We sell drive components from a catalogue to builders of small machines and electric axes. They ask for an inline planetary gearbox that goes between a servo or stepper motor with a NEMA 34 face and the axis, and we have none to offer.

1. Ratio 5:1. At the output 110 N m rated and 176 N m peak when starting and stopping, in both directions. Input speed up to 7,000 rpm.
2. Backlash at the output no more than 0.15 degrees.
3. The output shaft must take 750 N sideways at the middle of its usable length and 1,000 N of thrust. These are limits, not the average duty.
4. Axis side: plain shaft 20 h7, 36 mm usable, its tip 40 mm ahead of the mounting face, with an M6 thread in its end; spigot 60 h7, 3 mm high; four M6 threads on a 70 mm circle.
5. Motor side: 73 mm pilot, four M5 threads on a 69.6 mm square, plain motor shaft 11 mm across and 27 mm long. Motors with plain shafts up to 19 mm across and 32 mm long should need few new parts. Supply the motor screws.
6. The customer fits the motor with hand tools, without opening the greased space.
7. No more than 100 mm square and 165 mm long, shaft and supplied screws included. No more than 2.6 kg.
8. IP54, from -25 to +90 °C.
9. 15,000 hours at rated torque and 3,000 rpm in, with no change of grease.
10. 2,000 a year. It is a mid-priced product: customers compare prices, but they return gearboxes that are loose or noisy.

We have CNC lathes and mills, grinding, gear cutting, sheet metal work, welding and an assembly room. Outside suppliers do heat treatment, castings, forgings, mouldings, plating and standard parts.

## Design

## What 110 N m does inside

One stage with a fixed ring gives 1 + 72/18 = 5, so I take 18 teeth on the sun, 27 on each planet and 72 on the ring. Sun and ring add up to 90, which divides by three, so three planets stand evenly. At module 0.9 they run 20.25 mm from the axis.

- Input torque: 110/5/0.98 = 22.4 N m, and 36 N m at the peak.
- Each pin: 110/(3 × 0.02025) = 1.8 kN, and 2.9 kN at the peak.
- Each mesh: 22/(3 × 0.0081) = 905 N.
- Mounting joint: the ring's reaction (140 N m at the peak) and the motor frame's (36 N m) act the same way, so the front joint carries 176 N m.

## Choices that decide length and backlash

| Question | Chosen | Alternative | Why it loses |
|---|---|---|---|
| Carrier support | a bearing at each side of the planets, 48.8 mm apart | both bearings ahead of the planets | The same spread adds about 33 mm, so 182 mm against 165. Side by side, 9.5 mm apart, the second carries 750 × 27/9.5 = 2.1 kN |
| Ring gear | teeth cut in the steel housing | steel ring pressed into aluminium | At 90 °C a 73 mm seat opens by 0.06 mm, and the extra fit uses up room in the meshes |
| Teeth | spur | helical, 15 degrees | The sun pushes 3 × 905 × tan 15° = 730 N on the input bearing |
| Motor shaft | clamped in a hub that is one with the sun | separate coupling | It adds 30 mm or more, so about 179 mm against 165 |

## Teeth that are tight but don't jam

Each tooth is thinned by 0.015 mm, so each mesh has 0.03 mm of backlash. With 0.005 mm of play at the needles, the output moves (0.03 + 0.005)/20.25 rad = 0.10 degrees. With thinning and needles at their limits it is 0.12.

The same thinning leaves 0.03/(2 tan 20°) = 0.041 mm of radial room. Fits, positions and run-outs must share it. So planets and sun are held on their hardened teeth while their seats are ground, to 0.01 mm of run-out. The sun hangs in one bearing with clearance, and the planets centre it.

I estimate 950 MPa on the sun's flanks at rated torque, and 1,280 with uneven loading. That calls for case-hardened steel. The ring sees about half, so tempered steel does and no quench distorts it.

## Planets on needles

A greased bronze bush would carry 1,811/(10.4 × 20) = 8.7 MPa at 0.87 m/s, several times what it stands. Sixteen 2.5 mm needles run directly between the 10.4 mm pin and the planet's 15.391 mm bore. That leaves 3.1 mm of steel under the tooth roots.

Shaft and planet cage are one piece. Three windows, 32 mm wide, leave three posts between two cheeks, and both cheeks hold the pins. The 58 mm cage passes through the ring's 63.2 mm tips. At the peak the 20 mm shaft sees 176,000/1,571 = 112 MPa in torsion.

## Side load and thrust

The side load acts 27 mm ahead of the output bearing. The rear bearing takes 750 × 27/48.8 = 415 N and the front one 1,165 N. Only the front one takes thrust. A ring nut clamps its snap ring in the flange, and its inner ring sits between a shoulder and a circlip. The interface leaves just 4 mm of 25 mm journal ahead of the mounting face, so the collar outside the circlip is 1.3 mm. 1,000 N shears it with 1,000/(π × 23.9 × 1.3) = 10 MPa.

## Gripping a plain motor shaft

The hub's 22 mm end is slit on both sides. A slit ring with one M6 screw closes it on the motor's shaft, through a slit sleeve. At 17 N m the screw pulls about 14 kN, so the grip is roughly 2π × 0.12 × 14 kN × 5.5 mm = 58 N m, less what bending the pieces takes. The peak is 36. A 19 mm shaft goes in without the sleeve.

A hole in the adapter's side lets a 5 mm key reach the screw. The greased space ends at the input bearing's seal, ahead of the clamp.

## Joining aluminium to steel

The steel housing is shrunk on the output flange with 0.09 mm of interference, 0.06 at the least. Cooling to -25 °C takes 0.035 of that. Six 3 mm spring pins carry the torque: 176/(6 × 0.037) = 790 N each, against about 3.2 kN in single shear.

## Pieces and processes at 2,000 a year

The precise faces of the flanges need cutting even on a casting, so dies would save little. The adapter changes with the motor and shouldn't wait for a tool.

| Piece | Material | Process |
|---|---|---|
| Output flange, input flange | aluminium 6061-T6 | turned, drilled, tapped; related seats in one chucking |
| Ring nut | steel C45 | turned and threaded from tube |
| Ring housing | 42CrMo4 | turned from tempered tube, broached, seats ground, blackened |
| Motor adapter | aluminium 6061-T6 | milled from block, bored |
| Output shaft | 42CrMo4 | turned from tempered bar, windows milled, ground |
| Planet pins (3) | 100Cr6 | turned, hardened, ground |
| Planet gears (3) | 16MnCr5 | turned, hobbed, case-hardened, ground, honed |
| Sun gear with hub | 16MnCr5 | turned, hobbed, toothed end hardened, ground, honed |
| Clamp ring | 42CrMo4 | turned, milled, slit |
| Reducing sleeve | steel C45 | turned, reamed, slit |

The broach asks for a straight way through, so both housing seats are wider than the ring's 66.8 mm roots. The hob asks for a 12 mm neck behind the sun, below its 14.3 mm roots.

Bought: three sealed ball bearings (6005 with snap ring, 6805, 6905), needles, washers, circlips, pins, screws and a soft plug. There are no cables or hoses; feedback and any brake belong to the motor.

## Building it

1. Bearing, ring nut and spring pins go into the output flange. The warmed housing follows; the pins stand 2.5 mm past the seat and clock it before it grips.
2. Planets with greased needles and washers slide into the windows, and the pins are pressed in from behind. The rear bearing follows.
3. The carrier goes in through the ring. Shim and circlip are fitted from outside, so axial play is set last.
4. The input flange is built up with bearing, sun and clamp, fed between the planets and held by four radial screws.
5. Adapter, plug and motor screws finish it.

The customer removes the plug and the motor screws, slides the motor in, tightens the clamp and then the four screws, and puts the plug back. The gear space is greased for life.

## Check against the brief

- **Ratio, torque, speed:** ratio met. Rated and peak torque, 7,000 rpm and heat to be tested; the housing's temperature must first be worked out from the 141 W lost at 110 N m and 3,000 rpm. At the peak, unevenly loaded sun flanks reach about 1,280 × √1.6 = 1,620 MPa, above the roughly 1,500 I allow for endless running, so peaks must stay short. The buyer must say how many there are; flank life and root bending then need working out.
- **Backlash:** met by calculation, 0.10 degrees, 0.12 at the limits, against 0.15.
- **Shaft loads:** 750 N and 176 N m give the 20 mm foot √(17² + 3 × 112²) = 195 MPa, against about 650 at yield, so static strength is met. Fatigue at its radius isn't shown and needs a sum. The circlip's collar is shorter than DIN 471 asks.
- **Interfaces:** the spigot's fit isn't shown yet; the rest is met, except on the shaft, where a 0.8 mm radius leaves 35.2 of the 36 mm: collar, circlip and bearing must move back 0.8 mm. The spigot is turned to 59.975 mm because the housing's grip flares it. At its lower limit it must flare by 0.014 mm to reach h7, which is to be calculated; to be gauged after assembly. Motor shafts have 33 mm of room.
- **Motor fitting:** met; the clamp's grip is to be tested.
- **Size:** met, 90 mm square and 148.5 mm long, against 100 and 165.
- **Mass:** met; the pieces add up to about 2.3 kg, against 2.6. The specified 2.1 kg is too low and must be corrected.
- **IP54 and temperature:** to be tested.
- **Life:** to be tested; the grease's life at working temperature is still to be estimated. The needles come to about 36,000 hours, or 20,000 if one planet carries a fifth too much. With full side load and full thrust on all the time, the output bearing lasts only (11/2)³ million turns, about 4,600 hours at 600 rpm. The catalogue must say so.
- **Noise:** not shown; to be measured against a level that the buyer must name.
- **Cost:** not costed; to be done before release.

The main trade-off is in the meshes. If every fit is at its worst, errors take 0.043 mm of the 0.041 mm of radial room, and only about 0.01 mm of float in the bearings makes up for it. Each unit is therefore run and checked for noise, heat and backlash. With teeth thinned by only 0.012 mm, the lower limit, the room is 0.033 mm and that float is used up. The thinning must rise to 0.018 mm, for up to 0.14 degrees of backlash.

design.py (build123d, millimetres) builds the pieces and their assembly, and ends with product, the parts list, where each made piece names the folder of its shop programs. Its other words: bodies: what moves as one, the first standing still; joins: how the copies of a body hold; joints: a tree, each at 0 in the pose drawn; couples: gears, screws, belts and cables; order: each copy with the way it comes from, and how far; show: about six seconds of the product at work; teeth: the notes of a comb; stands: false if it is held, hung or bolted down; mounted: what a wall, door or bench holds; planet: wheels on a carrier; part_of: the larger machine; yearly: how many are made in a year; spec: the ratings, loads, sizes and flows of such a product; tolerances: datums, sizes and fits that matter, by piece. Part 1 of 2:

FILE: design.py
"""Inline planetary gearbox, 80 mm frame, one stage of 5:1, with the adapter for an 87 mm (NEMA 34) motor.

Every round piece is built about its own z, which points from the output to the motor.
Stations (names that end in _AT) are measured that way from the output mounting face.
"""
import math
from collections import namedtuple

from build123d import *


# ---- Main sizes
BODY_D = 80
BODY_L = 60  # mounting face to adapter
BAND_L = 15  # the output flange's share of it
ADAPTER_W = 90
ADAPTER_L = 35.5
CORNER_D = 116  # the adapter's corners lie on a circle
MOTOR_AT = BODY_L + ADAPTER_L
EDGE = 0.3  # broken edges
LEAD = 0.5  # lead-in of seats and bores
ROOT = 0.5  # radius at the foot of a shoulder
SNUG, SLIP, PILOT_PLAY = 0.01, 0.06, 0.05  # play: the clamp's seats and the input flange in the housing, washers, the adapter's pilot
POINT = 118  # drill point

# ---- Threads: pitch, clearance hole
PITCH = {4: 0.7, 5: 0.8, 6: 1.0, 55: 1.0}
CLEAR = {5: 5.5, 6: 6.6}
CAP_HEAD = {5: (8.5, 4), 6: (10, 5)}  # ISO 4762: head, key

# ---- Sealed ball bearings, all of one bore. The carrier runs in two, one at each side of the planets: the output bearing
# holds it both ways, and the carrier bearing floats. 750 N on the shaft load them with 1,165 and 415 N, and move the planets by about 0.01.
Bearing = namedtuple("Bearing", "number d w edge seal_in seal_out ball balls")
BEARING_BORE = 25
OUTPUT_BEARING = Bearing("6005-2RS NR C3", 47, 12, 0.6, 33.4, 42, 6.4, 10)
CARRIER_BEARING = Bearing("6805-2RS C3", 37, 7, 0.3, 28.5, 33.5, 3.5, 15)
INPUT_BEARING = Bearing("6905-2RS C4", 42, 9, 0.3, 30.4, 37.4, 4.8, 13)  # its seats leave it 0.03 of clearance, and 0.017 at -25 C
SEAL_SUNK, SEAL_T = 0.4, 1.2
SNAP_D, SNAP_T, SNAP_BACK = 52.7, 1.1, 2.1  # the output bearing's snap ring, ISO 464, and the outer ring behind it
JOURNAL_D = BEARING_BORE + 0.007  # the middle of k5
OUTPUT_SEAT_D, INPUT_SEAT_D = OUTPUT_BEARING.d - 0.005, INPUT_BEARING.d - 0.005  # the middle of K6
SHOULDER_D = 28.5  # bears on an inner ring only
RELIEF_D = 24.6  # the grinding wheel's run-out at a bearing shoulder

# ---- Circlips and their grooves, DIN 471 25 x 1.2 and DIN 472 42 x 1.75, and shims
CLIP_T, CLIP_GROOVE, CLIP_SLOT = 1.2, 23.9, 1.3
CLIP_D, CLIP_OFF, CLIP_LUG_R, CLIP_LUG_W, CLIP_GAP = 31, 0.3, 16.4, 9.4, 1.3
CLIP_EYE, CLIP_EYE_X, CLIP_EYE_Y = 2, 2.1, 14.2
RING_T, RING_GROOVE, RING_SLOT = 1.75, 44.5, 1.85
RING_B, RING_LUG, RING_GAP, RING_EYE = 4.1, 5.9, 7.1, 2.5
SHIM_D, SHIM_T = 28, 0.5  # the one behind the output circlip is chosen last, from 0.4 to 0.8, to leave under 0.05
SUPPORT_D, SUPPORT_T = 35, 0.5  # DIN 988; it covers the planet pins' rear ends

# ---- Gears: 1 + 72 / 18 = 5. Backlash of 0.03 in each mesh and 0.005 of play at the needles give 0.10 degrees at the output,
# and 0.041 of radial room. Fits, positions and run-outs take 0.02 of it as a rule and 0.043 at their worst; the bearings' play adds 0.01 of float.
# At 110 N m the sun's flanks bear 950 MPa, 1,280 with uneven loading; the ring's 450 and 600.
MODULE, PRESSURE_ANGLE = 0.9, 20
SUN_TEETH, PLANET_TEETH, PLANETS = 18, 27, 3
RING_TEETH = SUN_TEETH + 2 * PLANET_TEETH
SHIFT = {SUN_TEETH: 0.2, PLANET_TEETH: -0.2, RING_TEETH: -0.2}  # profile shift, outward, in modules
RATIO = 1 + RING_TEETH / SUN_TEETH
ORBIT = MODULE * (SUN_TEETH + PLANET_TEETH) / 2
THINNING = 0.015  # off each tooth, at the pitch circle
RUNOUT = 0.01  # of each gear's teeth to its seats, which are ground last, with the gear held on its teeth
RING_TIP_D = 63.2  # tips shortened to clear the planets' root fillets
PLANET_W, GEAR_W = 20, 21.5  # sun and ring are a little wider than the planets
GEAR_AT = 22.5

# ---- Planet pins, full complements of needles, thrust washers
# A set's load rating is 21 kN against 1.8 kN at 110 N m: 36,000 hours at 3,000 rpm in, and 20,000 if it carries a fifth more than its share.
NEEDLES, NEEDLE_D, NEEDLE_L = 16, 2.5, 19.8  # ISO 3096
NEEDLE_PLAY = 0.005  # 0.003 to 0.007: needles come in groups of 0.002, and the group is chosen for pin and bore
PIN_D = 10.4  # the raceway passes untouched through the rear cheek's hole
PIN_UNDER, NEEDLE_UNDER = 0.004, 0.005  # the middle of h5, and the middle group: needles come from their size down to 0.01 under it
PLANET_BORE = PIN_D - PIN_UNDER + 2 * (NEEDLE_D - NEEDLE_UNDER) + NEEDLE_PLAY
PIN_FRONT_D, PIN_REAR_D, PIN_PRESS, PIN_SUNK = 9, 10.5, 0.03, 0.1
THRUST_D, THRUST_T, END_PLAY = 18, 0.5, 0.3
WINDOW_L = PLANET_W + 2 * THRUST_T + END_PLAY
PLANET_AT = GEAR_AT + THRUST_T + END_PLAY / 2

# ---- Output shaft and carrier
SHAFT_D, SHAFT_OUT, SHAFT_USE = 20, 40, 36  # 20 h7
SHAFT_CHAMFER, SHAFT_BLEND = 0.6, 0.8
CENTRE_M, CENTRE_THREAD, CENTRE_DRILL = 6, 16, 21  # centre hole DIN 332 D M6
CENTRE_MOUTH, CENTRE_NECK, CENTRE_NECK_L = 9.6, 6.4, 5
COLLAR_AT = SHAFT_USE - SHAFT_OUT
OUTPUT_BEARING_AT = -1
CLIP_AT = OUTPUT_BEARING_AT - SHIM_T - CLIP_T  # leaves 1.3 of collar ahead of the groove, less than DIN 471 asks; 1,000 N shear it with 10 MPa
SHOULDER_AT = OUTPUT_BEARING_AT + OUTPUT_BEARING.w
CAGE_D, FRONT_CHEEK, REAR_CHEEK = 58, 6.5, 5.5  # it goes in through the ring's teeth
CAGE_BORE, CAGE_RECESS = 19.5, 1.5  # clears the sun
WINDOW_W, WINDOW_R, WINDOW_FLOOR = 32, 4.5, 4.5  # three windows leave three posts between the cheeks
CAGE_AT = GEAR_AT - FRONT_CHEEK
CAGE_END = GEAR_AT + WINDOW_L + REAR_CHEEK
CARRIER_BEARING_AT = CAGE_END + SUPPORT_T + SHIM_T
CARRIER_END = CARRIER_BEARING_AT + CARRIER_BEARING.w

# ---- Output flange and its ring nut
SPIGOT_SWELL = 0.025  # the housing's grip on the seat flares the spigot by up to this much
SPIGOT_D, SPIGOT_L = 60 - SPIGOT_SWELL, 3  # 60 h7 once the housing is on
MOUTH = 1.2  # chamfer of the bearing bore
MOUNT_M, MOUNT_CIRCLE, MOUNT_THREAD, MOUNT_DRILL = 6, 70, 10.5, 12.2
FRONT_SEAT_D, FRONT_SEAT_L, FRONT_SEAT_BORE = 68, 7, 60
FRONT_SEAT_PRESS = 0.09  # 0.06 at the least, of which 0.025 is left at -25 C
DOWEL_D, DOWEL_L, DOWEL_CIRCLE, DOWELS = 3, 16, 74, 6  # ISO 8752 spring pins
DOWEL_OUT, DOWEL_ROOM = 9.5, 0.5  # longer than the seat, so they clock the housing before it grips
NUT_M, NUT_BORE, NUT_RELIEF_D, NUT_RELIEF_L = 55, 43, 55.5, 3
NUT_HOLE, NUT_CIRCLE, NUT_HOLES = 3, 48.5, 4  # for a pin driver
NUT_L = BAND_L - SHOULDER_AT

# ---- Ring housing and its radial screws, ISO 10642 M5 x 12
HOUSING_L = BODY_L - BAND_L
REAR_SEAT_D = 71
POCKET_D, POCKET_L = 75, 4.5  # grease pocket behind the teeth, and run-out for broach and wheel
RADIAL_M, RADIAL_L, RADIALS, RADIAL_AT = 5, 12, 4, 53.5
RADIAL_THREAD, RADIAL_DRILL = 9.5, 12
SUNK_HEAD_D, SUNK_KEY = 11.2, 3
SUNK_TOP = 39.6  # from the axis to the head's face, whose rim is then flush at the sides

# ---- Input flange
SKIRT_L, LIP_D, LIP_T = 11, 35, 3.5  # the lip stands between the two bearings
DISH_D, DISH_FLOOR_D, DISH_L = 65, 60, 1  # clears the carrier
INPUT_BEARING_AT = 62
COLLAR_D, COLLAR_L = 76, 15
WAIST_D, COLLAR_LAND = 69, 3  # the collar is eased between two lands
TIE_M, TIE_L, TIES, TIE_CIRCLE, TIE_TURN = 5, 16, 4, 60, 22.5  # the adapter's screws
TIE_THREAD, TIE_DRILL = 13, 14.4

# ---- Sun, cut on the input hub
CLIP_LAND = 1.7
HUB_AT = INPUT_BEARING_AT - CLIP_SLOT - CLIP_LAND
NECK_D, NECK_R = 12, 1  # the neck lies under the roots, so the hob runs out
HUB_BORE, SHAFT_ROOM = 19, 33  # from the motor face; a NEMA 34 shaft is 31.75 long
HUB_JOURNAL_D = BEARING_BORE  # js5: it carries little load, and the bearing keeps its clearance
HUB_SHOULDER_L, HUB_STOP_D, HUB_END_D = 2, 24, 22
SLIT_W, HUB_SLIT_L = 1.5, 16.5

# ---- Clamp ring and reducing sleeve
CLAMP_END = MOTOR_AT - 4.5  # nothing that turns reaches into the motor's pilot recess
CLAMP_D, CLAMP_W, CLAMP_FLAT = 42, 14, 18.7  # the flat eases the ring's back and balances the slit side
CLAMP_M, CLAMP_SCREW_L, CLAMP_OFFSET, CLAMP_SEAT, CLAMP_POCKET = 6, 16, 15.5, 6.5, 10.5
SET_M, SET_L, SET_KEY, SET_HOLE, SET_TIP = 4, 6, 2, 4.2, 9.8  # its tip keeps the slits in line
CLAMP_AT = CLAMP_END - CLAMP_W
CLAMP_SCREW_AT = CLAMP_AT + CLAMP_W / 2
MOTOR_SHAFT_D = 11  # the 87 mm stepper's shaft, 11 x 27; other shafts take another sleeve
SLEEVE_L, SLEEVE_RIM_D, SLEEVE_RIM_T = 16, 21.5, 1  # the rim lies sunk in the clamp ring
HUB_END = CLAMP_END - SLEEVE_RIM_T

# ---- Motor adapter
SEAM = 0.2  # the adapter seats on the input flange, clear of the housing
WEB_T, WEB_BORE, CHAMBER_D, CHAMBER_R = 4.5, 50, 83, 1
PILOT_D, PILOT_L = 73.03, 4  # NEMA 34 pilot
MOTOR_M, MOTOR_SQUARE, MOTOR_THREAD, MOTOR_DRILL = 5, 69.6, 13.5, 16  # NEMA 34 hole pattern
MOTOR_SCREW_L, MOTOR_FLANGE_T = 20, 7  # the screws stand off by a motor flange's thickness
WASHER_BORE, WASHER_D, WASHER_T = 4.55, 9, 1  # DIN 6900-5: the thread is rolled after the washer is on; its cone is drawn flat
ACCESS_D, PLUG_SEAT_D = 8, 11.5
NOTCH_W, NOTCH_DEPTH, NOTCH_FROM, NOTCH_TO = 3, 2, 4.6, 10  # lets a blade under the plug's head
PLUG_HEAD_D, PLUG_HEAD_T, PLUG_L, PLUG_D, PLUG_WALL = 11, 1.2, 5, 8.6, 1.5

UP = (Align.CENTER, Align.CENTER, Align.MIN)
DOWN = (Align.CENTER, Align.CENTER, Align.MAX)


def half_section(*steps):
    """Half section of a turned piece, from (diameter, z) corners."""
    with BuildSketch(Plane.XZ) as section:
        with BuildLine():
            Polyline([(d / 2, z) for d, z in steps], close=True)
        make_face()
    return section.sketch


def rims(builder, *corners):
    """The round edges of a turned piece at these (diameter, z) corners."""
    circles = builder.edges().filter_by(GeomType.CIRCLE)
    return [e for e in circles for d, z in corners if abs(2 * e.radius - d) < 1e-3 and (e.arc_center - Vector(0, 0, z)).length < 1e-3]


def point_length(d, angle=POINT):
    return d / 2 / math.tan(math.radians(angle / 2))


def blind_hole(d, depth):
    """A drilled hole with its point, down from z = 0."""
    with BuildPart() as hole:
        revolve(half_section((0, 0), (d, 0), (d, -depth), (0, -depth - point_length(d))), Axis.Z)
    return hole.part


def tapped_hole(m, thread, drilled):
    """A blind thread down from z = 0: the major diameter, then the tap drill and its point."""
    core = m - PITCH[m]
    with BuildPart() as hole:
        revolve(half_section((0, 0), (m, 0), (m, -thread), (core, -thread), (core, -drilled), (0, -drilled - point_length(core))), Axis.Z)
    return hole.part


def journal_groove(floor, start):
    """A circlip's groove, or a relief of the same width, in a bearing journal, from z = start."""
    return half_section((floor, start), (SHOULDER_D, start), (SHOULDER_D, start + CLIP_SLOT), (floor, start + CLIP_SLOT))


def polar(r, degrees):
    return r * math.cos(math.radians(degrees)), r * math.sin(math.radians(degrees))


def circle_of(diameter, count, first=0):
    return [polar(diameter / 2, first + 360 * k / count) for k in range(count)]


def radial(r, degrees, z):
    """A plane at radius r whose normal points away from the axis."""
    return Plane((*polar(r, degrees), z), x_dir=(0, 0, 1), z_dir=(*polar(1, degrees), 0))


def gear_r(teeth, modules):
    """The radius that lies so many modules outside a gear's shifted pitch circle."""
    return MODULE * (teeth / 2 + SHIFT[teeth] + modules)


def tip_d(teeth):
    return 2 * gear_r(teeth, 1)


def flank(teeth, low, high, thinning, points=6):
    """An involute from radius low to high, as (radius, degrees from the middle of the tooth)."""
    alpha = math.radians(PRESSURE_ANGLE)
    base = MODULE * teeth / 2 * math.cos(alpha)
    thickness = MODULE * (math.pi / 2 + 2 * SHIFT[teeth] * math.tan(alpha)) - thinning
    at_base = thickness / (MODULE * teeth) + math.tan(alpha) - alpha
    first, last = (math.sqrt(max((r / base) ** 2 - 1, 0)) for r in (low, high))
    rolls = [first + (last - first) * k / (points - 1) for k in range(points)]
    return [(base * math.hypot(1, t), math.degrees(at_base - t + math.atan(t))) for t in rolls]


def toothed(teeth, trough, low, high, crest, thinning):
    """A toothed outline with a tooth on +x: involute flanks from radius low to high, joined by arcs through trough and crest."""
    side, step = flank(teeth, low, high, thinning), 360 / teeth
    (foot_r, foot), (top_r, top) = side[0], side[-1]
    with BuildSketch() as outline:
        with BuildLine():
            for middle in (k * step for k in range(teeth)):
                Spline([polar(r, middle - a) for r, a in side])
                ThreePointArc(polar(top_r, middle - top), polar(crest, middle), polar(top_r, middle + top))
                Spline([polar(r, middle + a) for r, a in side[::-1]])
                ThreePointArc(polar(foot_r, middle + foot), polar(trough, middle + step / 2), polar(foot_r, middle + step - foot))
        make_face()
    return outline.sketch


def spur_outline(teeth):
    """What the hob leaves; the turned blank gives the tips."""
    root, beyond = gear_r(teeth, -1.25), gear_r(teeth, 1.1)
    return toothed(teeth, root, root, beyond, beyond, THINNING)


def ring_gaps():
    """The ring's tooth gaps, which are the broach's teeth. Each ends in a full radius of 0.4 modules."""
    tip = RING_TIP_D / 2
    return toothed(RING_TEETH, tip - 2 * EDGE, tip - EDGE, gear_r(RING_TEETH, 1.05), gear_r(RING_TEETH, 1.3), -THINNING)


PIN_SPOTS = circle_of(2 * ORBIT, PLANETS)
PIN_ANGLES = [360 * k / PLANETS for k in range(PLANETS)]
MOUNT_SPOTS = circle_of(MOUNT_CIRCLE, 4, 45)
DOWEL_SPOTS = circle_of(DOWEL_CIRCLE, DOWELS)
NUT_SPOTS = circle_of(NUT_CIRCLE, NUT_HOLES)
TIE_SPOTS = circle_of(TIE_CIRCLE, TIES, TIE_TURN)
MOTOR_SPOTS = circle_of(MOTOR_SQUARE * math.sqrt(2), 4, 45)
RADIAL_ANGLES = [360 * k / RADIALS for k in range(RADIALS)]


# ======== Made pieces

FLANGE_SEAT_D = FRONT_SEAT_D + FRONT_SEAT_PRESS
FLANGE_END = BAND_L + FRONT_SEAT_L
SNAP_AT = SHOULDER_AT - SNAP_BACK - SNAP_T
FLANGE_HOLE_L = DOWEL_L - DOWEL_OUT + DOWEL_ROOM


def make_output_flange():
    """z = 0 is the mounting face. The ring nut clamps the output bearing's snap ring on its ledge, so thrust ends in this piece.

    The housing is pressed on the seat, clear of the bearing, with retaining compound."""
    relief_end = SNAP_AT + NUT_RELIEF_L
    with BuildPart() as flange:
        revolve(half_section(
            (OUTPUT_SEAT_D, -SPIGOT_L), (SPIGOT_D, -SPIGOT_L), (SPIGOT_D, 0), (BODY_D, 0), (BODY_D, BAND_L),
            (FLANGE_SEAT_D, BAND_L), (FLANGE_SEAT_D, FLANGE_END), (FRONT_SEAT_BORE, FLANGE_END), (FRONT_SEAT_BORE, BAND_L),
            (NUT_M, BAND_L), (NUT_M, relief_end), (NUT_RELIEF_D, relief_end), (NUT_RELIEF_D, SNAP_AT), (OUTPUT_SEAT_D, SNAP_AT)), Axis.Z)
        chamfer(rims(flange, (OUTPUT_SEAT_D, -SPIGOT_L)), MOUTH)
        chamfer(rims(flange, (SPIGOT_D, -SPIGOT_L), (BODY_D, 0), (FRONT_SEAT_BORE, FLANGE_END)), EDGE)
        chamfer(rims(flange, (OUTPUT_SEAT_D, SNAP_AT), (FLANGE_SEAT_D, FLANGE_END)), LEAD)
        fillet(rims(flange, (SPIGOT_D, 0), (FLANGE_SEAT_D, BAND_L), (FRONT_SEAT_BORE, BAND_L)), ROOT)
        with Locations(*[Plane((x, y, 0), z_dir=(0, 0, -1)) for x, y in MOUNT_SPOTS]):
            add(tapped_hole(MOUNT_M, MOUNT_THREAD, MOUNT_DRILL), mode=Mode.SUBTRACT)
        with Locations(*[(x, y, BAND_L) for x, y in DOWEL_SPOTS]):
            add(blind_hole(DOWEL_D, FLANGE_HOLE_L), mode=Mode.SUBTRACT)
    return flange.part


def make_ring_nut():
    """Alike at both ends; tightened to 30 N m on the output bearing's outer ring."""
    with BuildPart() as nut:
        revolve(half_section((NUT_BORE, 0), (NUT_M, 0), (NUT_M, NUT_L), (NUT_BORE, NUT_L)), Axis.Z)
        chamfer(rims(nut, (NUT_M, 0), (NUT_M, NUT_L)), LEAD)
        with Locations(*[(x, y, NUT_L) for x, y in NUT_SPOTS]):
            Hole(NUT_HOLE / 2, NUT_L)
    return nut.part


TEETH_FROM = GEAR_AT - BAND_L
TEETH_TO = TEETH_FROM + GEAR_W
POCKET_TO = TEETH_TO + POCKET_L
HOUSING_HOLE_L = DOWEL_OUT + DOWEL_ROOM
SINK_D = SUNK_HEAD_D + BODY_D - 2 * SUNK_TOP  # the countersink, where it meets the crest of the body


def make_ring_housing():
    """z = 0 meets the output flange. The ring teeth are cut in the housing itself."""
    with BuildPart() as housing:
        revolve(half_section(
            (FRONT_SEAT_D, 0), (BODY_D, 0), (BODY_D, HOUSING_L), (REAR_SEAT_D, HOUSING_L), (REAR_SEAT_D, POCKET_TO), (POCKET_D, POCKET_TO),
            (POCKET_D, TEETH_TO), (RING_TIP_D, TEETH_TO), (RING_TIP_D, TEETH_FROM), (FRONT_SEAT_D, TEETH_FROM)), Axis.Z)
        chamfer(rims(housing, (FRONT_SEAT_D, 0), (REAR_SEAT_D, HOUSING_L), (RING_TIP_D, TEETH_FROM), (RING_TIP_D, TEETH_TO)), LEAD)
        fillet(rims(housing, (POCKET_D, POCKET_TO), (POCKET_D, TEETH_TO), (FRONT_SEAT_D, TEETH_FROM)), ROOT)
        extrude(ring_gaps(), HOUSING_L, dir=(0, 0, 1), mode=Mode.SUBTRACT)
        with Locations(*[radial(BODY_D / 2, a, RADIAL_AT - BAND_L) for a in RADIAL_ANGLES]):
            CounterSinkHole(CLEAR[RADIAL_M] / 2, SINK_D / 2, (BODY_D - RING_TIP_D) / 2, counter_sink_angle=90)
        with Locations(*[Plane((x, y, 0), z_dir=(0, 0, -1)) for x, y in DOWEL_SPOTS]):
            add(blind_hole(DOWEL_D, HOUSING_HOLE_L), mode=Mode.SUBTRACT)
    return housing.part


CENTRE_CONE_L = point_length(CENTRE_MOUTH - CENTRE_NECK, 60)
RECESS_FLOOR = GEAR_AT - CAGE_RECESS
WINDOW_MIDDLE = GEAR_AT + WINDOW_L / 2


def make_output_shaft():
    """Shaft and planet cage in one piece; z = 0 lies in the mounting face. Both cheeks hold the pins, and the posts between them carry the torque."""
    with BuildPart() as shaft:
        revolve(half_section(
            (0, -SHAFT_OUT), (SHAFT_D, -SHAFT_OUT), (SHAFT_D, COLLAR_AT), (JOURNAL_D, COLLAR_AT), (JOURNAL_D, SHOULDER_AT),
            (SHOULDER_D, SHOULDER_AT), (SHOULDER_D, CAGE_AT), (CAGE_D, CAGE_AT), (CAGE_D, CAGE_END), (JOURNAL_D, CAGE_END),
            (JOURNAL_D, CARRIER_END), (CAGE_BORE, CARRIER_END), (CAGE_BORE, RECESS_FLOOR), (0, RECESS_FLOOR)), Axis.Z)
        chamfer(rims(shaft, (SHAFT_D, -SHAFT_OUT)), SHAFT_CHAMFER)
        chamfer(rims(shaft, (JOURNAL_D, COLLAR_AT), (JOURNAL_D, CARRIER_END), (CAGE_D, CAGE_AT), (CAGE_D, CAGE_END)), EDGE)
        chamfer(rims(shaft, (CAGE_BORE, CARRIER_END)), LEAD)
        fillet(rims(shaft, (SHAFT_D, COLLAR_AT), (SHOULDER_D, CAGE_AT)), SHAFT_BLEND)
        revolve(journal_groove(CLIP_GROOVE, CLIP_AT), Axis.Z, mode=Mode.SUBTRACT)
        revolve(journal_groove(RELIEF_D, SHOULDER_AT - CLIP_SLOT), Axis.Z, mode=Mode.SUBTRACT)
        revolve(journal_groove(RELIEF_D, CAGE_END), Axis.Z, mode=Mode.SUBTRACT)
        with Locations(Plane((0, 0, -SHAFT_OUT), z_dir=(0, 0, -1))):
            add(tapped_hole(CENTRE_M, CENTRE_THREAD, CENTRE_DRILL), mode=Mode.SUBTRACT)
            add(blind_hole(CENTRE_NECK, CENTRE_NECK_L), mode=Mode.SUBTRACT)
            Cone(CENTRE_NECK / 2, CENTRE_MOUTH / 2, CENTRE_CONE_L, align=DOWN, mode=Mode.SUBTRACT)
        with BuildSketch(*[radial(WINDOW_FLOOR, a, WINDOW_MIDDLE) for a in PIN_ANGLES]):
            RectangleRounded(WINDOW_L, WINDOW_W, WINDOW_R)
        extrude(amount=CAGE_D / 2, mode=Mode.SUBTRACT)
        for top, d, cheek in ((GEAR_AT, PIN_FRONT_D, FRONT_CHEEK), (CAGE_END, PIN_REAR_D, REAR_CHEEK)):
            with Locations(*[(x, y, top) for x, y in PIN_SPOTS]):
                CounterSinkHole(d / 2, d / 2 + EDGE, cheek, counter_sink_angle=90)
    return shaft.part


FRONT_END_D = PIN_FRONT_D + PIN_PRESS
REAR_END_D = PIN_REAR_D + PIN_PRESS
PIN_END = WINDOW_L + REAR_CHEEK - PIN_SUNK


def make_planet_pin():
    """The journal, from z = 0, is the needles' raceway."""
    with BuildPart() as pin:
        revolve(half_section(
            (0, -FRONT_CHEEK), (FRONT_END_D, -FRONT_CHEEK), (FRONT_END_D, 0), (PIN_D, 0),
            (PIN_D, WINDOW_L), (REAR_END_D, WINDOW_L + EDGE), (REAR_END_D, PIN_END), (0, PIN_END)), Axis.Z)
        chamfer(rims(pin, (FRONT_END_D, -FRONT_CHEEK)), LEAD)
        chamfer(rims(pin, (REAR_END_D, PIN_END)), EDGE)
        fillet(rims(pin, (FRONT_END_D, 0)), EDGE)
    return pin.part


def make_planet():
    with BuildPart() as planet:
        outside = tip_d(PLANET_TEETH)
        revolve(half_section((PLANET_BORE, 0), (outside, 0), (outside, PLANET_W), (PLANET_BORE, PLANET_W)), Axis.Z)
        chamfer(planet.edges().filter_by(GeomType.CIRCLE), EDGE)
        extrude(spur_outline(PLANET_TEETH), PLANET_W, dir=(0, 0, 1), mode=Mode.INTERSECT)
    return planet.part


HUB_FROM, HUB_STOP, SUN_L = HUB_AT - GEAR_AT, CLAMP_AT - GEAR_AT, HUB_END - GEAR_AT
HUB_GROOVE = HUB_FROM + CLIP_LAND
HUB_SHOULDER = INPUT_BEARING_AT + INPUT_BEARING.w - GEAR_AT
HUB_WAIST = HUB_SHOULDER + HUB_SHOULDER_L
HUB_FLOOR = MOTOR_AT - SHAFT_ROOM - GEAR_AT
HUB_SEAT_D = HUB_END_D - SNUG


def make_sun():
    """Pinion, neck and input hub in one piece. z = 0 is the toothed end, chamfered to find its way between the planets.

    It hangs in one bearing with play, so the planets centre it. The thin, slit end closes on the motor's shaft.
    """
    with BuildPart() as sun:
        outside = tip_d(SUN_TEETH)
        revolve(half_section((0, 0), (outside, 0), (outside, GEAR_W), (0, GEAR_W)), Axis.Z)
        chamfer(rims(sun, (outside, 0)), LEAD)
        extrude(spur_outline(SUN_TEETH), GEAR_W, dir=(0, 0, 1), mode=Mode.INTERSECT)
        revolve(half_section(
            (0, GEAR_W), (NECK_D, GEAR_W), (NECK_D, HUB_FROM), (HUB_JOURNAL_D, HUB_FROM), (HUB_JOURNAL_D, HUB_SHOULDER),
            (SHOULDER_D, HUB_SHOULDER), (SHOULDER_D, HUB_WAIST), (HUB_STOP_D, HUB_WAIST), (HUB_STOP_D, HUB_STOP), (HUB_SEAT_D, HUB_STOP),
            (HUB_SEAT_D, SUN_L), (HUB_BORE, SUN_L), (HUB_BORE, HUB_FLOOR), (0, HUB_FLOOR)), Axis.Z)
        chamfer(rims(sun, (HUB_JOURNAL_D, HUB_FROM), (SHOULDER_D, HUB_WAIST), (HUB_SEAT_D, SUN_L), (HUB_BORE, SUN_L)), EDGE)
        fillet(rims(sun, (NECK_D, GEAR_W), (NECK_D, HUB_FROM)), NECK_R)
        fillet(rims(sun, (HUB_STOP_D, HUB_WAIST), (HUB_SEAT_D, HUB_STOP), (HUB_BORE, HUB_FLOOR)), ROOT)
        revolve(journal_groove(CLIP_GROOVE, HUB_GROOVE), Axis.Z, mode=Mode.SUBTRACT)
        revolve(journal_groove(RELIEF_D, HUB_SHOULDER - CLIP_SLOT), Axis.Z, mode=Mode.SUBTRACT)
        with Locations((0, 0, SUN_L)):
            Box(SLIT_W, SHOULDER_D, HUB_SLIT_L, align=DOWN, mode=Mode.SUBTRACT)
        with Locations(radial(0, 0, CLAMP_SCREW_AT - GEAR_AT)):
            Cylinder(SET_HOLE / 2, SHOULDER_D / 2, align=UP, mode=Mode.SUBTRACT)
    return sun.part


def make_clamp_ring():
    """Slit on +y; the tangential screw comes from -x and draws the slit shut. The set screw lies on +x, clear of the back, which bends most."""
    with BuildPart() as ring:
        revolve(half_section((HUB_END_D, 0), (CLAMP_D, 0), (CLAMP_D, CLAMP_W), (HUB_END_D, CLAMP_W)), Axis.Z)
        chamfer(ring.edges().filter_by(GeomType.CIRCLE), LEAD)
        Box(SLIT_W, CLAMP_D, CLAMP_W, align=(Align.CENTER, Align.MIN, Align.MIN), mode=Mode.SUBTRACT)
        with Locations((0, -CLAMP_FLAT)):
            Box(CLAMP_D, CLAMP_D, CLAMP_W, align=(Align.CENTER, Align.MAX, Align.MIN), mode=Mode.SUBTRACT)
        with Locations(Plane((0, CLAMP_OFFSET, CLAMP_W / 2), z_dir=(-1, 0, 0))):
            Cylinder(CLAMP_M / 2, CLAMP_D / 2, align=DOWN, mode=Mode.SUBTRACT)
            Cylinder(CLEAR[CLAMP_M] / 2, CLAMP_SEAT, align=UP, mode=Mode.SUBTRACT)
            with Locations((0, 0, CLAMP_SEAT)):
                Cylinder(CLAMP_POCKET / 2, CLAMP_D / 2, align=UP, mode=Mode.SUBTRACT)
        with Locations(radial(0, 0, CLAMP_W / 2)):
            Cylinder(SET_M / 2, CLAMP_D / 2, align=UP, mode=Mode.SUBTRACT)
    return ring.part


SLEEVE_D = HUB_BORE - SNUG


def make_reducing_sleeve():
    """Its rim, from z = 0, stops on the hub's end; its slit lies in line with the hub's."""
    with BuildPart() as sleeve:
        revolve(half_section(
            (MOTOR_SHAFT_D, -SLEEVE_L), (SLEEVE_D, -SLEEVE_L), (SLEEVE_D, 0), (SLEEVE_RIM_D, 0),
            (SLEEVE_RIM_D, SLEEVE_RIM_T), (MOTOR_SHAFT_D, SLEEVE_RIM_T)), Axis.Z)
        chamfer(rims(sleeve, (SLEEVE_D, -SLEEVE_L), (MOTOR_SHAFT_D, SLEEVE_RIM_T)), LEAD)
        Box(SLIT_W, SLEEVE_RIM_D, 3 * SLEEVE_L, align=(Align.CENTER, Align.MIN, Align.CENTER), mode=Mode.SUBTRACT)
    return sleeve.part


SKIRT_D = REAR_SEAT_D - SNUG
COLLAR_SEAT_D = COLLAR_D - PILOT_PLAY
DISH_FLOOR = DISH_L - SKIRT_L
WAIST_TO = COLLAR_L - COLLAR_LAND
LIP_TO = INPUT_BEARING_AT - BODY_L
LIP_FROM = LIP_TO - LIP_T
INPUT_GROOVE = LIP_TO + INPUT_BEARING.w  # once warm, the ring slides by the groove's spare 0.1 as the motor's shaft grows


def make_input_flange():
    """z = 0 seats on the housing's end. The skirt centres in the housing and holds the carrier's bearing, the collar centres the adapter."""
    with BuildPart() as flange:
        revolve(half_section(
            (DISH_D, -SKIRT_L), (SKIRT_D, -SKIRT_L), (SKIRT_D, 0), (COLLAR_SEAT_D, 0), (COLLAR_SEAT_D, COLLAR_LAND), (WAIST_D, COLLAR_LAND),
            (WAIST_D, WAIST_TO), (COLLAR_SEAT_D, WAIST_TO), (COLLAR_SEAT_D, COLLAR_L), (INPUT_SEAT_D, COLLAR_L),
            (INPUT_SEAT_D, LIP_TO), (LIP_D, LIP_TO), (LIP_D, LIP_FROM), (CARRIER_BEARING.d, LIP_FROM), (CARRIER_BEARING.d, DISH_FLOOR),
            (DISH_FLOOR_D, DISH_FLOOR)), Axis.Z)
        chamfer(rims(flange, (SKIRT_D, -SKIRT_L), (COLLAR_SEAT_D, COLLAR_L), (INPUT_SEAT_D, COLLAR_L), (CARRIER_BEARING.d, DISH_FLOOR)), LEAD)
        fillet(rims(flange, (SKIRT_D, 0), (CARRIER_BEARING.d, LIP_FROM), (WAIST_D, COLLAR_LAND), (WAIST_D, WAIST_TO)), ROOT)
        fillet(rims(flange, (INPUT_SEAT_D, LIP_TO)), INPUT_BEARING.edge)
        with Locations((0, 0, INPUT_GROOVE)):
            Cylinder(RING_GROOVE / 2, RING_SLOT, align=UP, mode=Mode.SUBTRACT)
        with Locations(*[radial(SKIRT_D / 2, a, RADIAL_AT - BODY_L) for a in RADIAL_ANGLES]):
            add(tapped_hole(RADIAL_M, RADIAL_THREAD, RADIAL_DRILL), mode=Mode.SUBTRACT)
        with Locations(*[(x, y, COLLAR_L) for x, y in TIE_SPOTS]):
            add(tapped_hole(TIE_M, TIE_THREAD, TIE_DRILL), mode=Mode.SUBTRACT)
    return flange.part


WEB_TO = COLLAR_L + WEB_T
PILOT_FROM = ADAPTER_L - PILOT_L
ACCESS_Z = CLAMP_SCREW_AT - BODY_L


def make_motor_adapter():
    """z = 0 lies in the housing's end face. The hole on -x lets a key reach the clamp screw."""
    with BuildPart() as adapter:
        revolve(half_section(
            (COLLAR_D, SEAM), (CORNER_D, SEAM), (CORNER_D, ADAPTER_L), (PILOT_D, ADAPTER_L), (PILOT_D, PILOT_FROM), (CHAMBER_D, PILOT_FROM),
            (CHAMBER_D, WEB_TO), (WEB_BORE, WEB_TO), (WEB_BORE, COLLAR_L), (COLLAR_D, COLLAR_L)), Axis.Z)
        chamfer(rims(adapter, (COLLAR_D, SEAM), (PILOT_D, ADAPTER_L)), LEAD)
        fillet(rims(adapter, (COLLAR_D, COLLAR_L)), ROOT)
        fillet(rims(adapter, (CHAMBER_D, WEB_TO), (CHAMBER_D, PILOT_FROM)), CHAMBER_R)
        Box(ADAPTER_W, ADAPTER_W, ADAPTER_L, align=UP, mode=Mode.INTERSECT)
        ends = adapter.faces().filter_by(Axis.Z).sort_by(Axis.Z)
        chamfer(ends[0].outer_wire().edges() + ends[-1].outer_wire().edges(), EDGE)
        with Locations(*[(x, y, WEB_TO) for x, y in TIE_SPOTS]):
            Hole(CLEAR[TIE_M] / 2, WEB_T)
        with Locations(*[(x, y, ADAPTER_L) for x, y in MOTOR_SPOTS]):
            add(tapped_hole(MOTOR_M, MOTOR_THREAD, MOTOR_DRILL), mode=Mode.SUBTRACT)
        with Locations(Plane((-ADAPTER_W / 2, CLAMP_OFFSET, ACCESS_Z), z_dir=(-1, 0, 0))):
            CounterBoreHole(ACCESS_D / 2, PLUG_SEAT_D / 2, PLUG_HEAD_T, (ADAPTER_W - WEB_BORE) / 2)
        with BuildSketch(Plane((-ADAPTER_W / 2, CLAMP_OFFSET, ACCESS_Z), x_dir=(0, 0, -1), z_dir=(-1, 0, 0))):
            with Locations(((NOTCH_FROM + NOTCH_TO) / 2, 0)):
                SlotOverall(NOTCH_TO - NOTCH_FROM, NOTCH_W)
        extrude(amount=-NOTCH_DEPTH, mode=Mode.SUBTRACT)
    return adapter.part


# ======== Bought pieces


def ball_circle(size):
    return (BEARING_BORE + size.d) / 2


def bearing_inner(size):
    with BuildPart() as ring:
        revolve(half_section((BEARING_BORE, 0), (size.seal_in, 0), (size.seal_in, size.w), (BEARING_BORE, size.w)), Axis.Z)
        fillet(rims(ring, (BEARING_BORE, 0), (BEARING_BORE, size.w)), size.edge)
        with BuildSketch(Plane.XZ):
            with Locations((ball_circle(size) / 2, size.w / 2)):
                Circle(size.ball / 2 + 0.02)
        revolve(axis=Axis.Z, mode=Mode.SUBTRACT)
    return ring.part


def bearing_outer(size):
    """The outer ring; its two seals and the balls are drawn as part of it, without a cage"""
    lip, rib, back, far = size.seal_in + 0.06, size.seal_out - 1, SEAL_SUNK + SEAL_T, size.w - SEAL_SUNK
    with BuildPart() as ring:
        revolve(half_section(
            (size.seal_out, 0), (size.d, 0), (size.d, size.w), (size.seal_out, size.w), (size.seal_out, far), (lip, far), (lip, far - SEAL_T),
            (rib, far - SEAL_T), (rib, back), (lip, back), (lip, SEAL_SUNK), (size.seal_out, SEAL_SUNK)), Axis.Z)
        fillet(rims(ring, (size.d, 0), (size.d, size.w)), size.edge)
        with Locations(*[(x, y, size.w / 2) for x, y in circle_of(ball_circle(size), size.balls, 90 / size.balls)]):
            Sphere(size.ball / 2)
    return ring.part


def make_output_bearing_outer():
    """It comes with its snap ring, which is drawn closed and as part of it"""
    with BuildPart() as ring:
        add(bearing_outer(OUTPUT_BEARING))
        with Locations((0, 0, SNAP_AT - OUTPUT_BEARING_AT)):
            add(flat_ring(OUTPUT_BEARING.d, SNAP_D, SNAP_T))
    return ring.part


def make_needle_set():
    """The needles stand side by side, without a cage; the grease that holds them for fitting is drawn as a web"""
    middle = (PIN_D + PLANET_BORE) / 4
    with BuildPart() as needles:
        Cylinder(middle + NEEDLE_D / 10, NEEDLE_L)
        Cylinder(middle - NEEDLE_D / 10, NEEDLE_L, mode=Mode.SUBTRACT)
        with PolarLocations(middle, NEEDLES):
            Cylinder((PLANET_BORE - PIN_D - NEEDLE_PLAY) / 4, NEEDLE_L)
    return needles.part


def flat_ring(bore, outside, thickness):
    with BuildPart() as ring:
        with BuildSketch():
            Circle(outside / 2)
            Circle(bore / 2, mode=Mode.SUBTRACT)
        extrude(amount=thickness)
    return ring.part


def make_thrust_washer():
    return flat_ring(PIN_D + SLIP, THRUST_D, THRUST_T)


def make_shim():
    return flat_ring(BEARING_BORE + SLIP, SHIM_D, SHIM_T)


def make_support_washer():
    return flat_ring(BEARING_BORE + SLIP, SUPPORT_D, SUPPORT_T)


def make_lock_washer():
    return flat_ring(WASHER_BORE, WASHER_D, WASHER_T)


def make_shaft_circlip():
    """Sprung into its groove, eyes toward -y."""
    with BuildPart() as clip:
        with BuildSketch():
            Rectangle(CLIP_LUG_W, CLIP_LUG_R, align=(Align.CENTER, Align.MAX))
            Circle(CLIP_LUG_R, mode=Mode.INTERSECT)
            with Locations((0, CLIP_OFF)):
                Circle(CLIP_D / 2)
            Circle(CLIP_GROOVE / 2, mode=Mode.SUBTRACT)
            Rectangle(CLIP_GAP, CLIP_D, align=(Align.CENTER, Align.MAX), mode=Mode.SUBTRACT)
            with Locations((-CLIP_EYE_X, -CLIP_EYE_Y), (CLIP_EYE_X, -CLIP_EYE_Y)):
                Circle(CLIP_EYE / 2, mode=Mode.SUBTRACT)
        extrude(amount=CLIP_T)
    return clip.part


def make_bore_circlip():
    outer = RING_GROOVE / 2
    reach, across = outer - RING_LUG + RING_EYE, RING_GAP / 2 + RING_EYE
    turn = math.degrees(math.asin(across / reach))
    with BuildPart() as clip:
        with BuildSketch():
            Circle(outer + RING_B)
            with Locations((0, -0.2 * RING_B)):
                Circle(outer - 0.8 * RING_B, mode=Mode.SUBTRACT)
            with Locations(Rot(0, 0, turn) * Pos(-RING_GAP / 4, -outer)):
                Rectangle(2 * RING_EYE + RING_GAP / 2, 2 * RING_LUG)
            mirror(about=Plane.YZ)
            Circle(outer, mode=Mode.INTERSECT)
            Rectangle(RING_GAP, 2 * outer, align=(Align.CENTER, Align.MAX), mode=Mode.SUBTRACT)
            with Locations(polar(reach, 270 - turn), polar(reach, 270 + turn)):
                Circle(RING_EYE / 2, mode=Mode.SUBTRACT)
        extrude(amount=RING_T)
    return clip.part


def spring_pin(d, length, taper):
    """ISO 8752, heavy duty, as driven in; it runs down from z = 0."""
    with BuildPart() as pin:
        Cylinder(d / 2, length, align=DOWN)
        chamfer(pin.edges().filter_by(GeomType.CIRCLE), taper, d / 10)
        Cylinder(0.3 * d, length, align=DOWN, mode=Mode.SUBTRACT)
        Box(0.12 * d, d, length, align=(Align.CENTER, Align.MAX, Align.MAX), mode=Mode.SUBTRACT)
    return pin.part


def socket(key, top):
    with BuildSketch(Plane.XY.offset(top)) as hexagon:
        RegularPolygon(key / 2, 6, major_radius=False)
    return hexagon.sketch


def cap_screw(m, length):
    head, key = CAP_HEAD[m]
    with BuildPart() as screw:
        revolve(half_section((0, -length), (m, -length), (m, 0), (head, 0), (head, m), (0, m)), Axis.Z)
        chamfer(rims(screw, (m, -length)), 0.6)
        chamfer(rims(screw, (head, m)), m / 12)
        extrude(socket(key, m), -0.55 * m, mode=Mode.SUBTRACT)
    return screw.part


def make_motor_screw():
    with BuildPart() as screw:
        add(cap_screw(MOTOR_M, MOTOR_SCREW_L))
        neck = WASHER_BORE - 0.1
        revolve(half_section((neck, 0), (neck, -WASHER_T - 0.1), (MOTOR_M, -WASHER_T - 0.4), (WASHER_D, -WASHER_T - 0.4), (WASHER_D, 0)), Axis.Z, mode=Mode.SUBTRACT)
    return screw.part


def make_housing_screw():
    head_l = (SUNK_HEAD_D - RADIAL_M) / 2
    with BuildPart() as screw:
        revolve(half_section((0, -RADIAL_L), (RADIAL_M, -RADIAL_L), (RADIAL_M, -head_l), (SUNK_HEAD_D, 0), (0, 0)), Axis.Z)
        chamfer(rims(screw, (RADIAL_M, -RADIAL_L)), LEAD)
        extrude(socket(SUNK_KEY, 0), -0.7 * head_l, mode=Mode.SUBTRACT)
    return screw.part


def make_set_screw():
    with BuildPart() as screw:
        Cylinder(SET_M / 2, SET_L, align=DOWN)
        chamfer(rims(screw, (SET_M, -SET_L)), LEAD)
        extrude(socket(SET_KEY, 0), -SET_KEY, mode=Mode.SUBTRACT)
    return screw.part


def make_access_plug():
    """A soft hollow plug, a little over its hole; the head's underside lies on z = 0."""
    with BuildPart() as plug:
        revolve(half_section((0, -PLUG_L), (PLUG_D, -PLUG_L), (PLUG_D, 0), (PLUG_HEAD_D, 0), (PLUG_HEAD_D, PLUG_HEAD_T), (0, PLUG_HEAD_T)), Axis.Z)
        chamfer(rims(plug, (PLUG_D, -PLUG_L), (PLUG_HEAD_D, PLUG_HEAD_T)), LEAD)
        Cylinder(PLUG_D / 2 - PLUG_WALL, PLUG_L, align=DOWN, mode=Mode.SUBTRACT)
    return plug.part


# ======== Assembly: the axis runs along +y, and the adapter's lower side lies at z = 0

AXIS = Location((0, 0, ADAPTER_W / 2), (-90, 0, 0))


def at(station, spot=(0, 0)):
    return AXIS * Pos(*spot, station)


def place(station, spot=(0, 0)):
    return list(at(station, spot).position)


def across(r, degrees, station, aside=0):
    return AXIS * Pos(0, aside, 0) * Location(radial(r, degrees, station))


def copies(name, numbers):
    return [f"{name}-{n}" for n in numbers]


EACH = range(1, PLANETS + 1)
FOUR = range(1, 5)
FLANGE_PINS = copies("Flange pin", range(1, DOWELS + 1))
BACK, FRONT = [0, 1, 0], [0, -1, 0]
MOTOR_SCREW = f"socket cap screw M{MOTOR_M}x{MOTOR_SCREW_L} with captive conical lock washer, DIN 6900-5"
PLANET_SPIN = -(1 - 1 / RATIO) * SUN_TEETH / PLANET_TEETH  # on its pin, for one turn of the input
RATED_TORQUE, PEAK_TORQUE, EFFICIENCY = 110, 176, 0.98  # N m at the output
TEETH = {"thinning": [THINNING - 0.003, THINNING + 0.003], "runout": RUNOUT, "gauge": "two-flank roll test of each finished gear, on its seats"}


def fit(d, z, size, spot=(0, 0), **more):
    """A round face of diameter d, at height z, that is held to a band."""
    return {"at": [*spot, z], "d": d, "size": size, **more}


def level(d, z, within):
    """A flat face at height z, found at diameter d, that is held to its place."""
    return {"at": [0, d / 2, z], "place": within}


def outward(degrees):
    x, y = polar(1, degrees)
    return [round(x, 6), 0, round(-y, 6)]


def bearing_pieces(name, size, outer_grams, inner_grams):
    unit = {"bought": f"sealed deep groove ball bearing {size.number}, {BEARING_BORE} x {size.d} x {size.w}",
            "material": "bearing steel 100Cr6", "finish": "blackened steel"}
    return {f"{name} outer ring": {**unit, "grams": outer_grams}, f"{name} inner ring": {**unit, "grams": inner_grams}}


def rings(name):
    return [f"{name} outer ring-1", f"{name} inner ring-1"]

if __name__ == "__main__":
    shaft_clip, shim = make_shaft_circlip(), make_shim()
    pin, planet, needles, thrust = make_planet_pin(), make_planet(), make_needle_set(), make_thrust_washer()
    dowel, sunk, washer = spring_pin(DOWEL_D, DOWEL_L, 0.6), make_housing_screw(), make_lock_washer()
    tie, motor_screw = cap_screw(TIE_M, TIE_L), make_motor_screw()
    assembly = Compound(children=[
        at(0) * make_output_flange(),  # Output flange-1
        at(SHOULDER_AT) * make_ring_nut(),  # Ring nut, thread lock-1
        at(BAND_L) * make_ring_housing(),  # Ring housing-1
        at(BODY_L) * make_input_flange(),  # Input flange-1
        at(BODY_L) * make_motor_adapter(),  # Motor adapter-1
        at(0) * make_output_shaft(),  # Output shaft-1
        *[at(GEAR_AT, spot) * pin for spot in PIN_SPOTS],  # Planet pin
        *[at(PLANET_AT, spot) * planet for spot in PIN_SPOTS],  # Planet gear
        *[at(WINDOW_MIDDLE, spot) * needles for spot in PIN_SPOTS],  # Needle set
        *[at(z, spot) * thrust for z in (GEAR_AT, GEAR_AT + WINDOW_L - THRUST_T) for spot in PIN_SPOTS],  # Thrust washer
        at(GEAR_AT) * make_sun(),  # Sun gear-1
        at(CLAMP_AT) * make_clamp_ring(),  # Clamp ring-1
        across(CLAMP_SEAT, 180, CLAMP_SCREW_AT, CLAMP_OFFSET) * cap_screw(CLAMP_M, CLAMP_SCREW_L),  # Clamp screw-1
        across(SET_TIP + SET_L, 0, CLAMP_SCREW_AT) * make_set_screw(),  # Set screw, thread lock-1
        at(HUB_END) * make_reducing_sleeve(),  # Reducing sleeve-1
        at(OUTPUT_BEARING_AT) * make_output_bearing_outer(),  # Ball bearing outer ring-1
        at(OUTPUT_BEARING_AT) * bearing_inner(OUTPUT_BEARING),  # Ball bearing inner ring-1
        at(CARRIER_BEARING_AT) * bearing_outer(CARRIER_BEARING),  # Carrier bearing outer ring-1
        at(CARRIER_BEARING_AT) * bearing_inner(CARRIER_BEARING),  # Carrier bearing inner ring-1
        at(INPUT_BEARING_AT) * bearing_outer(INPUT_BEARING),  # Input bearing outer ring-1
        at(INPUT_BEARING_AT) * bearing_inner(INPUT_BEARING),  # Input bearing inner ring-1
        *[at(z) * shaft_clip for z in (CLIP_AT, INPUT_BEARING_AT - CLIP_T)],  # Shaft circlip
        at(BODY_L + INPUT_GROOVE) * make_bore_circlip(),  # Bore circlip-1
        *[at(z - SHIM_T) * shim for z in (OUTPUT_BEARING_AT, CARRIER_BEARING_AT)],  # Shim
        at(CAGE_END) * make_support_washer(),  # Support washer-1
        *[at(BAND_L + DOWEL_OUT, spot) * dowel for spot in DOWEL_SPOTS],  # Flange pin
        *[across(SUNK_TOP, a, RADIAL_AT) * sunk for a in RADIAL_ANGLES],  # Housing screw, thread lock
        *[at(BODY_L + WEB_TO, spot) * tie for spot in TIE_SPOTS],  # Adapter screw, thread lock
        *[at(MOTOR_AT + MOTOR_FLANGE_T, spot) * washer for spot in MOTOR_SPOTS],  # Lock washer
        *[at(MOTOR_AT + MOTOR_FLANGE_T + WASHER_T, spot) * motor_screw for spot in MOTOR_SPOTS],  # Motor screw
        across(ADAPTER_W / 2 - PLUG_HEAD_T, 180, CLAMP_SCREW_AT, CLAMP_OFFSET) * make_access_plug(),  # Access plug-1
    ])


# The gear room is a third full of synthetic grease, for life. The seals of the output and input bearings close its ends,
# anaerobic compound the flanges' seats, and thread lock the radial holes. Grease and compounds aren't drawn
# The gearbox is sold without a motor: it has no drive, supply rail, brake, encoder or cable of its own.
product = {
    "name": "Planetary gearbox, 80 mm frame, 5:1",
    "yearly": 2000,
    "pieces": {
        "Output flange": {"folder": "output_flange", "material": "aluminium 6061-T6", "finish": "aluminium",
                          "threads": [{"male": False, "d": NUT_M, "pitch": PITCH[NUT_M], "from": [0, 0, BAND_L], "to": [0, 0, SNAP_AT + NUT_RELIEF_L]}]},
        "Ring nut, thread lock": {"folder": "ring_nut", "material": "steel C45", "finish": "steel",
                                  "threads": [{"male": True, "d": NUT_M, "pitch": PITCH[NUT_M], "from": [0, 0, 0], "to": [0, 0, NUT_L]}]},
        "Ring housing": {"folder": "ring_housing", "material": "alloy steel 42CrMo4", "finish": "blackened steel"},
        "Input flange": {"folder": "input_flange", "material": "aluminium 6061-T6", "finish": "aluminium"},
        "Motor adapter": {"folder": "motor_adapter", "material": "aluminium 6061-T6", "finish": "aluminium"},
        "Output shaft": {"folder": "output_shaft", "material": "alloy steel 42CrMo4", "finish": "bright steel"},
        "Planet pin": {"folder": "planet_pin", "material": "bearing steel 100Cr6", "finish": "ground steel"},
        "Planet gear": {"folder": "planet_gear", "material": "case-hardening steel 16MnCr5", "finish": "steel"},
        "Sun gear": {"folder": "sun_gear", "material": "case-hardening steel 16MnCr5", "finish": "steel"},
        "Clamp ring": {"folder": "clamp_ring", "material": "alloy steel 42CrMo4", "finish": "blackened steel"},
        "Reducing sleeve": {"folder": "reducing_sleeve", "material": "steel C45", "finish": "bright steel"},
        **bearing_pieces("Ball bearing", OUTPUT_BEARING, 60, 24),
        **bearing_pieces("Carrier bearing", CARRIER_BEARING, 14, 8),
        **bearing_pieces("Input bearing", INPUT_BEARING, 28, 14),
        "Needle set": {"bought": f"full complement needle roller bearing set, {NEEDLES} needles ISO 3096 {NEEDLE_D} x {NEEDLE_L} G2",
                       "material": "bearing steel 100Cr6", "finish": "bright steel", "grams": 12.1},
        "Thrust washer": {"bought": f"thrust washer {PIN_D} x {THRUST_D} x {THRUST_T}, hardened and lapped", "material": "hardened spring steel", "finish": "steel", "grams": 0.66},
        "Shim": {"bought": f"shim ring {BEARING_BORE} x {SHIM_D} x {SHIM_T}, hardened", "material": "hardened spring steel", "finish": "bright steel", "grams": 0.5},
        "Support washer": {"bought": "shim ring 25 x 35 x 0.5, steel, DIN 988", "material": "steel strip, cold rolled", "finish": "steel", "grams": 1.8},
        "Shaft circlip": {"bought": "external circlip 25 x 1.2 with close lugs, for a DIN 471 groove", "material": "spring steel", "finish": "steel", "grams": 1.9},
        "Bore circlip": {"bought": "bore circlip DIN 472 42 x 1.75, groove 44.5 x 1.85", "material": "spring steel", "finish": "blackened spring steel", "grams": 5.4},
        "Flange pin": {"bought": "slotted spring pin ISO 8752 3 x 16, heavy duty, 6.32 kN", "material": "spring steel", "finish": "blackened spring steel", "grams": 0.53},
        "Housing screw, thread lock": {"bought": f"ISO10642 M{RADIAL_M}x{RADIAL_L}", "finish": "blackened steel"},
        "Adapter screw, thread lock": {"bought": f"ISO4762 M{TIE_M}x{TIE_L}", "finish": "blackened steel"},
        "Clamp screw": {"bought": f"ISO4762 M{CLAMP_M}x{CLAMP_SCREW_L}", "finish": "blackened steel"},  # grade 12.9, tightened to 17 N m
        "Set screw, thread lock": {"bought": f"ISO4026 M{SET_M}x{SET_L}", "finish": "blackened steel"},
        "Motor screw": {"bought": MOTOR_SCREW, "material": "bolt steel 23MnB4", "finish": "zinc steel", "grams": 4.5,
                        "threads": [{"male": True, "d": MOTOR_M, "pitch": PITCH[MOTOR_M], "from": [0, 0, -2 * WASHER_T], "to": [0, 0, -MOTOR_SCREW_L]}]},
        "Lock washer": {"bought": MOTOR_SCREW, "material": "spring steel", "finish": "zinc steel", "grams": 0.3},
        "Access plug": {"bought": "push-in sealing plug 8 mm, flat head 11", "material": "TPE", "finish": "black plastic", "grams": 0.2},
    },
    "bodies": {
        "housing": ["Output flange-1", "Ring housing-1", "Input flange-1", "Motor adapter-1"],
        "carrier": ["Output shaft-1", "Shim-1", "Shim-2", "Support washer-1", "Shaft circlip-1", "Ball bearing inner ring-1", "Carrier bearing inner ring-1",
                    *copies("Planet pin", EACH), *copies("Needle set", EACH), *copies("Thrust washer", range(1, 2 * PLANETS + 1))],
        "sun": ["Sun gear-1", "Clamp ring-1", "Clamp screw-1", "Set screw, thread lock-1", "Reducing sleeve-1", "Shaft circlip-2", "Input bearing inner ring-1"],
        **{f"planet {n}": [f"Planet gear-{n}"] for n in EACH},
    },
    "joins": [
        ["Output flange-1", "Ring housing-1", "press"],
        *[[pin, piece, "press"] for pin in FLANGE_PINS for piece in ("Output flange-1", "Ring housing-1")],
        ["Ball bearing outer ring-1", "Output flange-1", "press"],
        ["Ball bearing inner ring-1", "Output shaft-1", "press"],
        ["Carrier bearing inner ring-1", "Output shaft-1", "press"],
        ["Input bearing outer ring-1", "Input flange-1", "press"],
        ["Input bearing inner ring-1", "Sun gear-1", "press"],
        ["Shaft circlip-1", "Output shaft-1", "snap"],
        ["Shaft circlip-2", "Sun gear-1", "snap"],
        ["Bore circlip-1", "Input flange-1", "snap"],
        *[[pin, "Output shaft-1", "press"] for pin in copies("Planet pin", EACH)],
        ["Clamp ring-1", "Sun gear-1", "clamp"],
        ["Sun gear-1", "Reducing sleeve-1", "clamp"],
        ["Access plug-1", "Motor adapter-1", "press"],
    ],
    "joints": [
        {"name": "input", "type": "hinge", "on": "housing", "moves": "sun", "at": place(INPUT_BEARING_AT + INPUT_BEARING.w / 2), "axis": BACK},
        {"name": "output", "type": "hinge", "on": "housing", "moves": "carrier", "at": place(OUTPUT_BEARING_AT + OUTPUT_BEARING.w / 2), "axis": BACK},
        *[{"name": f"planet {n}", "type": "hinge", "on": "carrier", "moves": f"planet {n}", "at": place(WINDOW_MIDDLE, spot), "axis": BACK}
          for n, spot in zip(EACH, PIN_SPOTS)],
    ],
    "couples": [
        {"follows": "output", "drive": "input", "ratio": 1 / RATIO, "between": ["Planet gear-1", "Sun gear-1"], "planet": True},
        *[{"follows": f"planet {n}", "drive": "input", "ratio": PLANET_SPIN, "between": [f"Planet gear-{n}", "Sun gear-1"], "planet": True} for n in EACH],
    ],
    "order": [
        {"put": ["Output flange-1"]},
        {"put": rings("Ball bearing"), "from": BACK, "travel": 25},
        {"put": ["Ring nut, thread lock-1"], "from": BACK, "travel": 15},
        {"put": FLANGE_PINS, "from": BACK, "travel": 20},
        {"put": ["Ring housing-1"], "from": BACK, "travel": 20},  # warmed to 150 C, so that it doesn't scrape the aluminium
        # Needles and washers stick to their planet with grease.
        *[{"group": f"planet set {n}", "steps": [
            {"put": [f"Planet gear-{n}"]},
            {"put": [f"Needle set-{n}"], "from": BACK, "travel": 25},
            {"put": [f"Thrust washer-{n}"], "from": FRONT, "travel": 10},
            {"put": [f"Thrust washer-{n + PLANETS}"], "from": BACK, "travel": 10}]} for n in EACH],
        {"group": "carrier set", "steps": [
            {"put": ["Output shaft-1"]},
            *[step for n, a in zip(EACH, PIN_ANGLES) for step in (
                {"put": [f"@planet set {n}"], "from": outward(a), "travel": 25},
                {"put": [f"Planet pin-{n}"], "from": BACK, "travel": 45})],
            {"put": ["Support washer-1"], "from": BACK, "travel": 15},
            {"put": ["Shim-2"], "from": BACK, "travel": 15},
            {"put": rings("Carrier bearing"), "from": BACK, "travel": 15}]},
        {"put": ["@carrier set"], "from": BACK, "travel": 105},  # the planets mesh before the journal grips; a sleeve backs the inner ring
        {"put": ["Shim-1"], "from": FRONT, "travel": 45},
        {"put": ["Shaft circlip-1"], "from": FRONT, "travel": 45},
        {"group": "input set", "steps": [
            {"put": ["Input flange-1"]},
            {"put": rings("Input bearing"), "from": BACK, "travel": 20},
            {"put": ["Bore circlip-1"], "from": BACK, "travel": 15},
            {"put": ["Sun gear-1"], "from": BACK, "travel": 60},
            {"put": ["Shaft circlip-2"], "from": FRONT, "travel": 45},
            {"put": ["Clamp ring-1"], "from": BACK, "travel": 20},
            {"put": ["Set screw, thread lock-1"], "from": outward(0), "travel": 20},
            {"put": ["Reducing sleeve-1"], "from": BACK, "travel": 25},
            {"put": ["Clamp screw-1"], "from": outward(180), "travel": 35}]},
        {"put": ["@input set"], "from": BACK, "travel": 45},
        *[{"put": [f"Housing screw, thread lock-{n}"], "from": outward(a), "travel": 20} for n, a in zip(FOUR, RADIAL_ANGLES)],
        {"put": ["Motor adapter-1"], "from": BACK, "travel": 40},
        {"put": copies("Adapter screw, thread lock", FOUR), "from": BACK, "travel": 40},
        {"put": ["Access plug-1"], "from": outward(180), "travel": 15},
        *[{"put": [f"Motor screw-{n}", f"Lock washer-{n}"], "from": BACK, "travel": 20} for n in FOUR],
    ],
    "show": [
        {"move": {"input": 360 * RATIO}, "seconds": 3, "steady": True},
        {"move": {"input": 270 * RATIO}, "seconds": 1},
        {"move": {"input": 180 * RATIO}, "seconds": 1},
        {"move": {"input": 0}, "seconds": 1.5},
    ],
    "tolerances": {
        "Output flange": {"general": "ISO 2768-mK", "datums": [[0, MOUNT_CIRCLE / 2, 0], [0, OUTPUT_SEAT_D / 2, SNAP_AT / 2]], "features": [
            fit(OUTPUT_SEAT_D, SNAP_AT / 2, "JS6", ra=0.8), fit(SPIGOT_D, -SPIGOT_L / 2, "h6", position=0.03),
            fit(FLANGE_SEAT_D, BAND_L + FRONT_SEAT_L / 2, "js6", position=0.022), level(SNAP_D - 2, SNAP_AT, 0.05), level(BODY_D - 2, BAND_L, 0.05),
            *[fit(DOWEL_D, BAND_L - FLANGE_HOLE_L / 2, "H11", spot, position=0.08) for spot in DOWEL_SPOTS]]},
        "Ring housing": {"general": "ISO 2768-mK", "teeth": TEETH, "datums": [[0, DOWEL_CIRCLE / 2, 0], [0, FRONT_SEAT_D / 2, TEETH_FROM / 2]], "features": [
            fit(FRONT_SEAT_D, TEETH_FROM / 2, "H6"), fit(REAR_SEAT_D, HOUSING_L - 2, "H5", position=0.01), level(BODY_D - 2, HOUSING_L, 0.05),
            *[fit(DOWEL_D, HOUSING_HOLE_L / 2, "H11", spot, position=0.08) for spot in DOWEL_SPOTS]]},
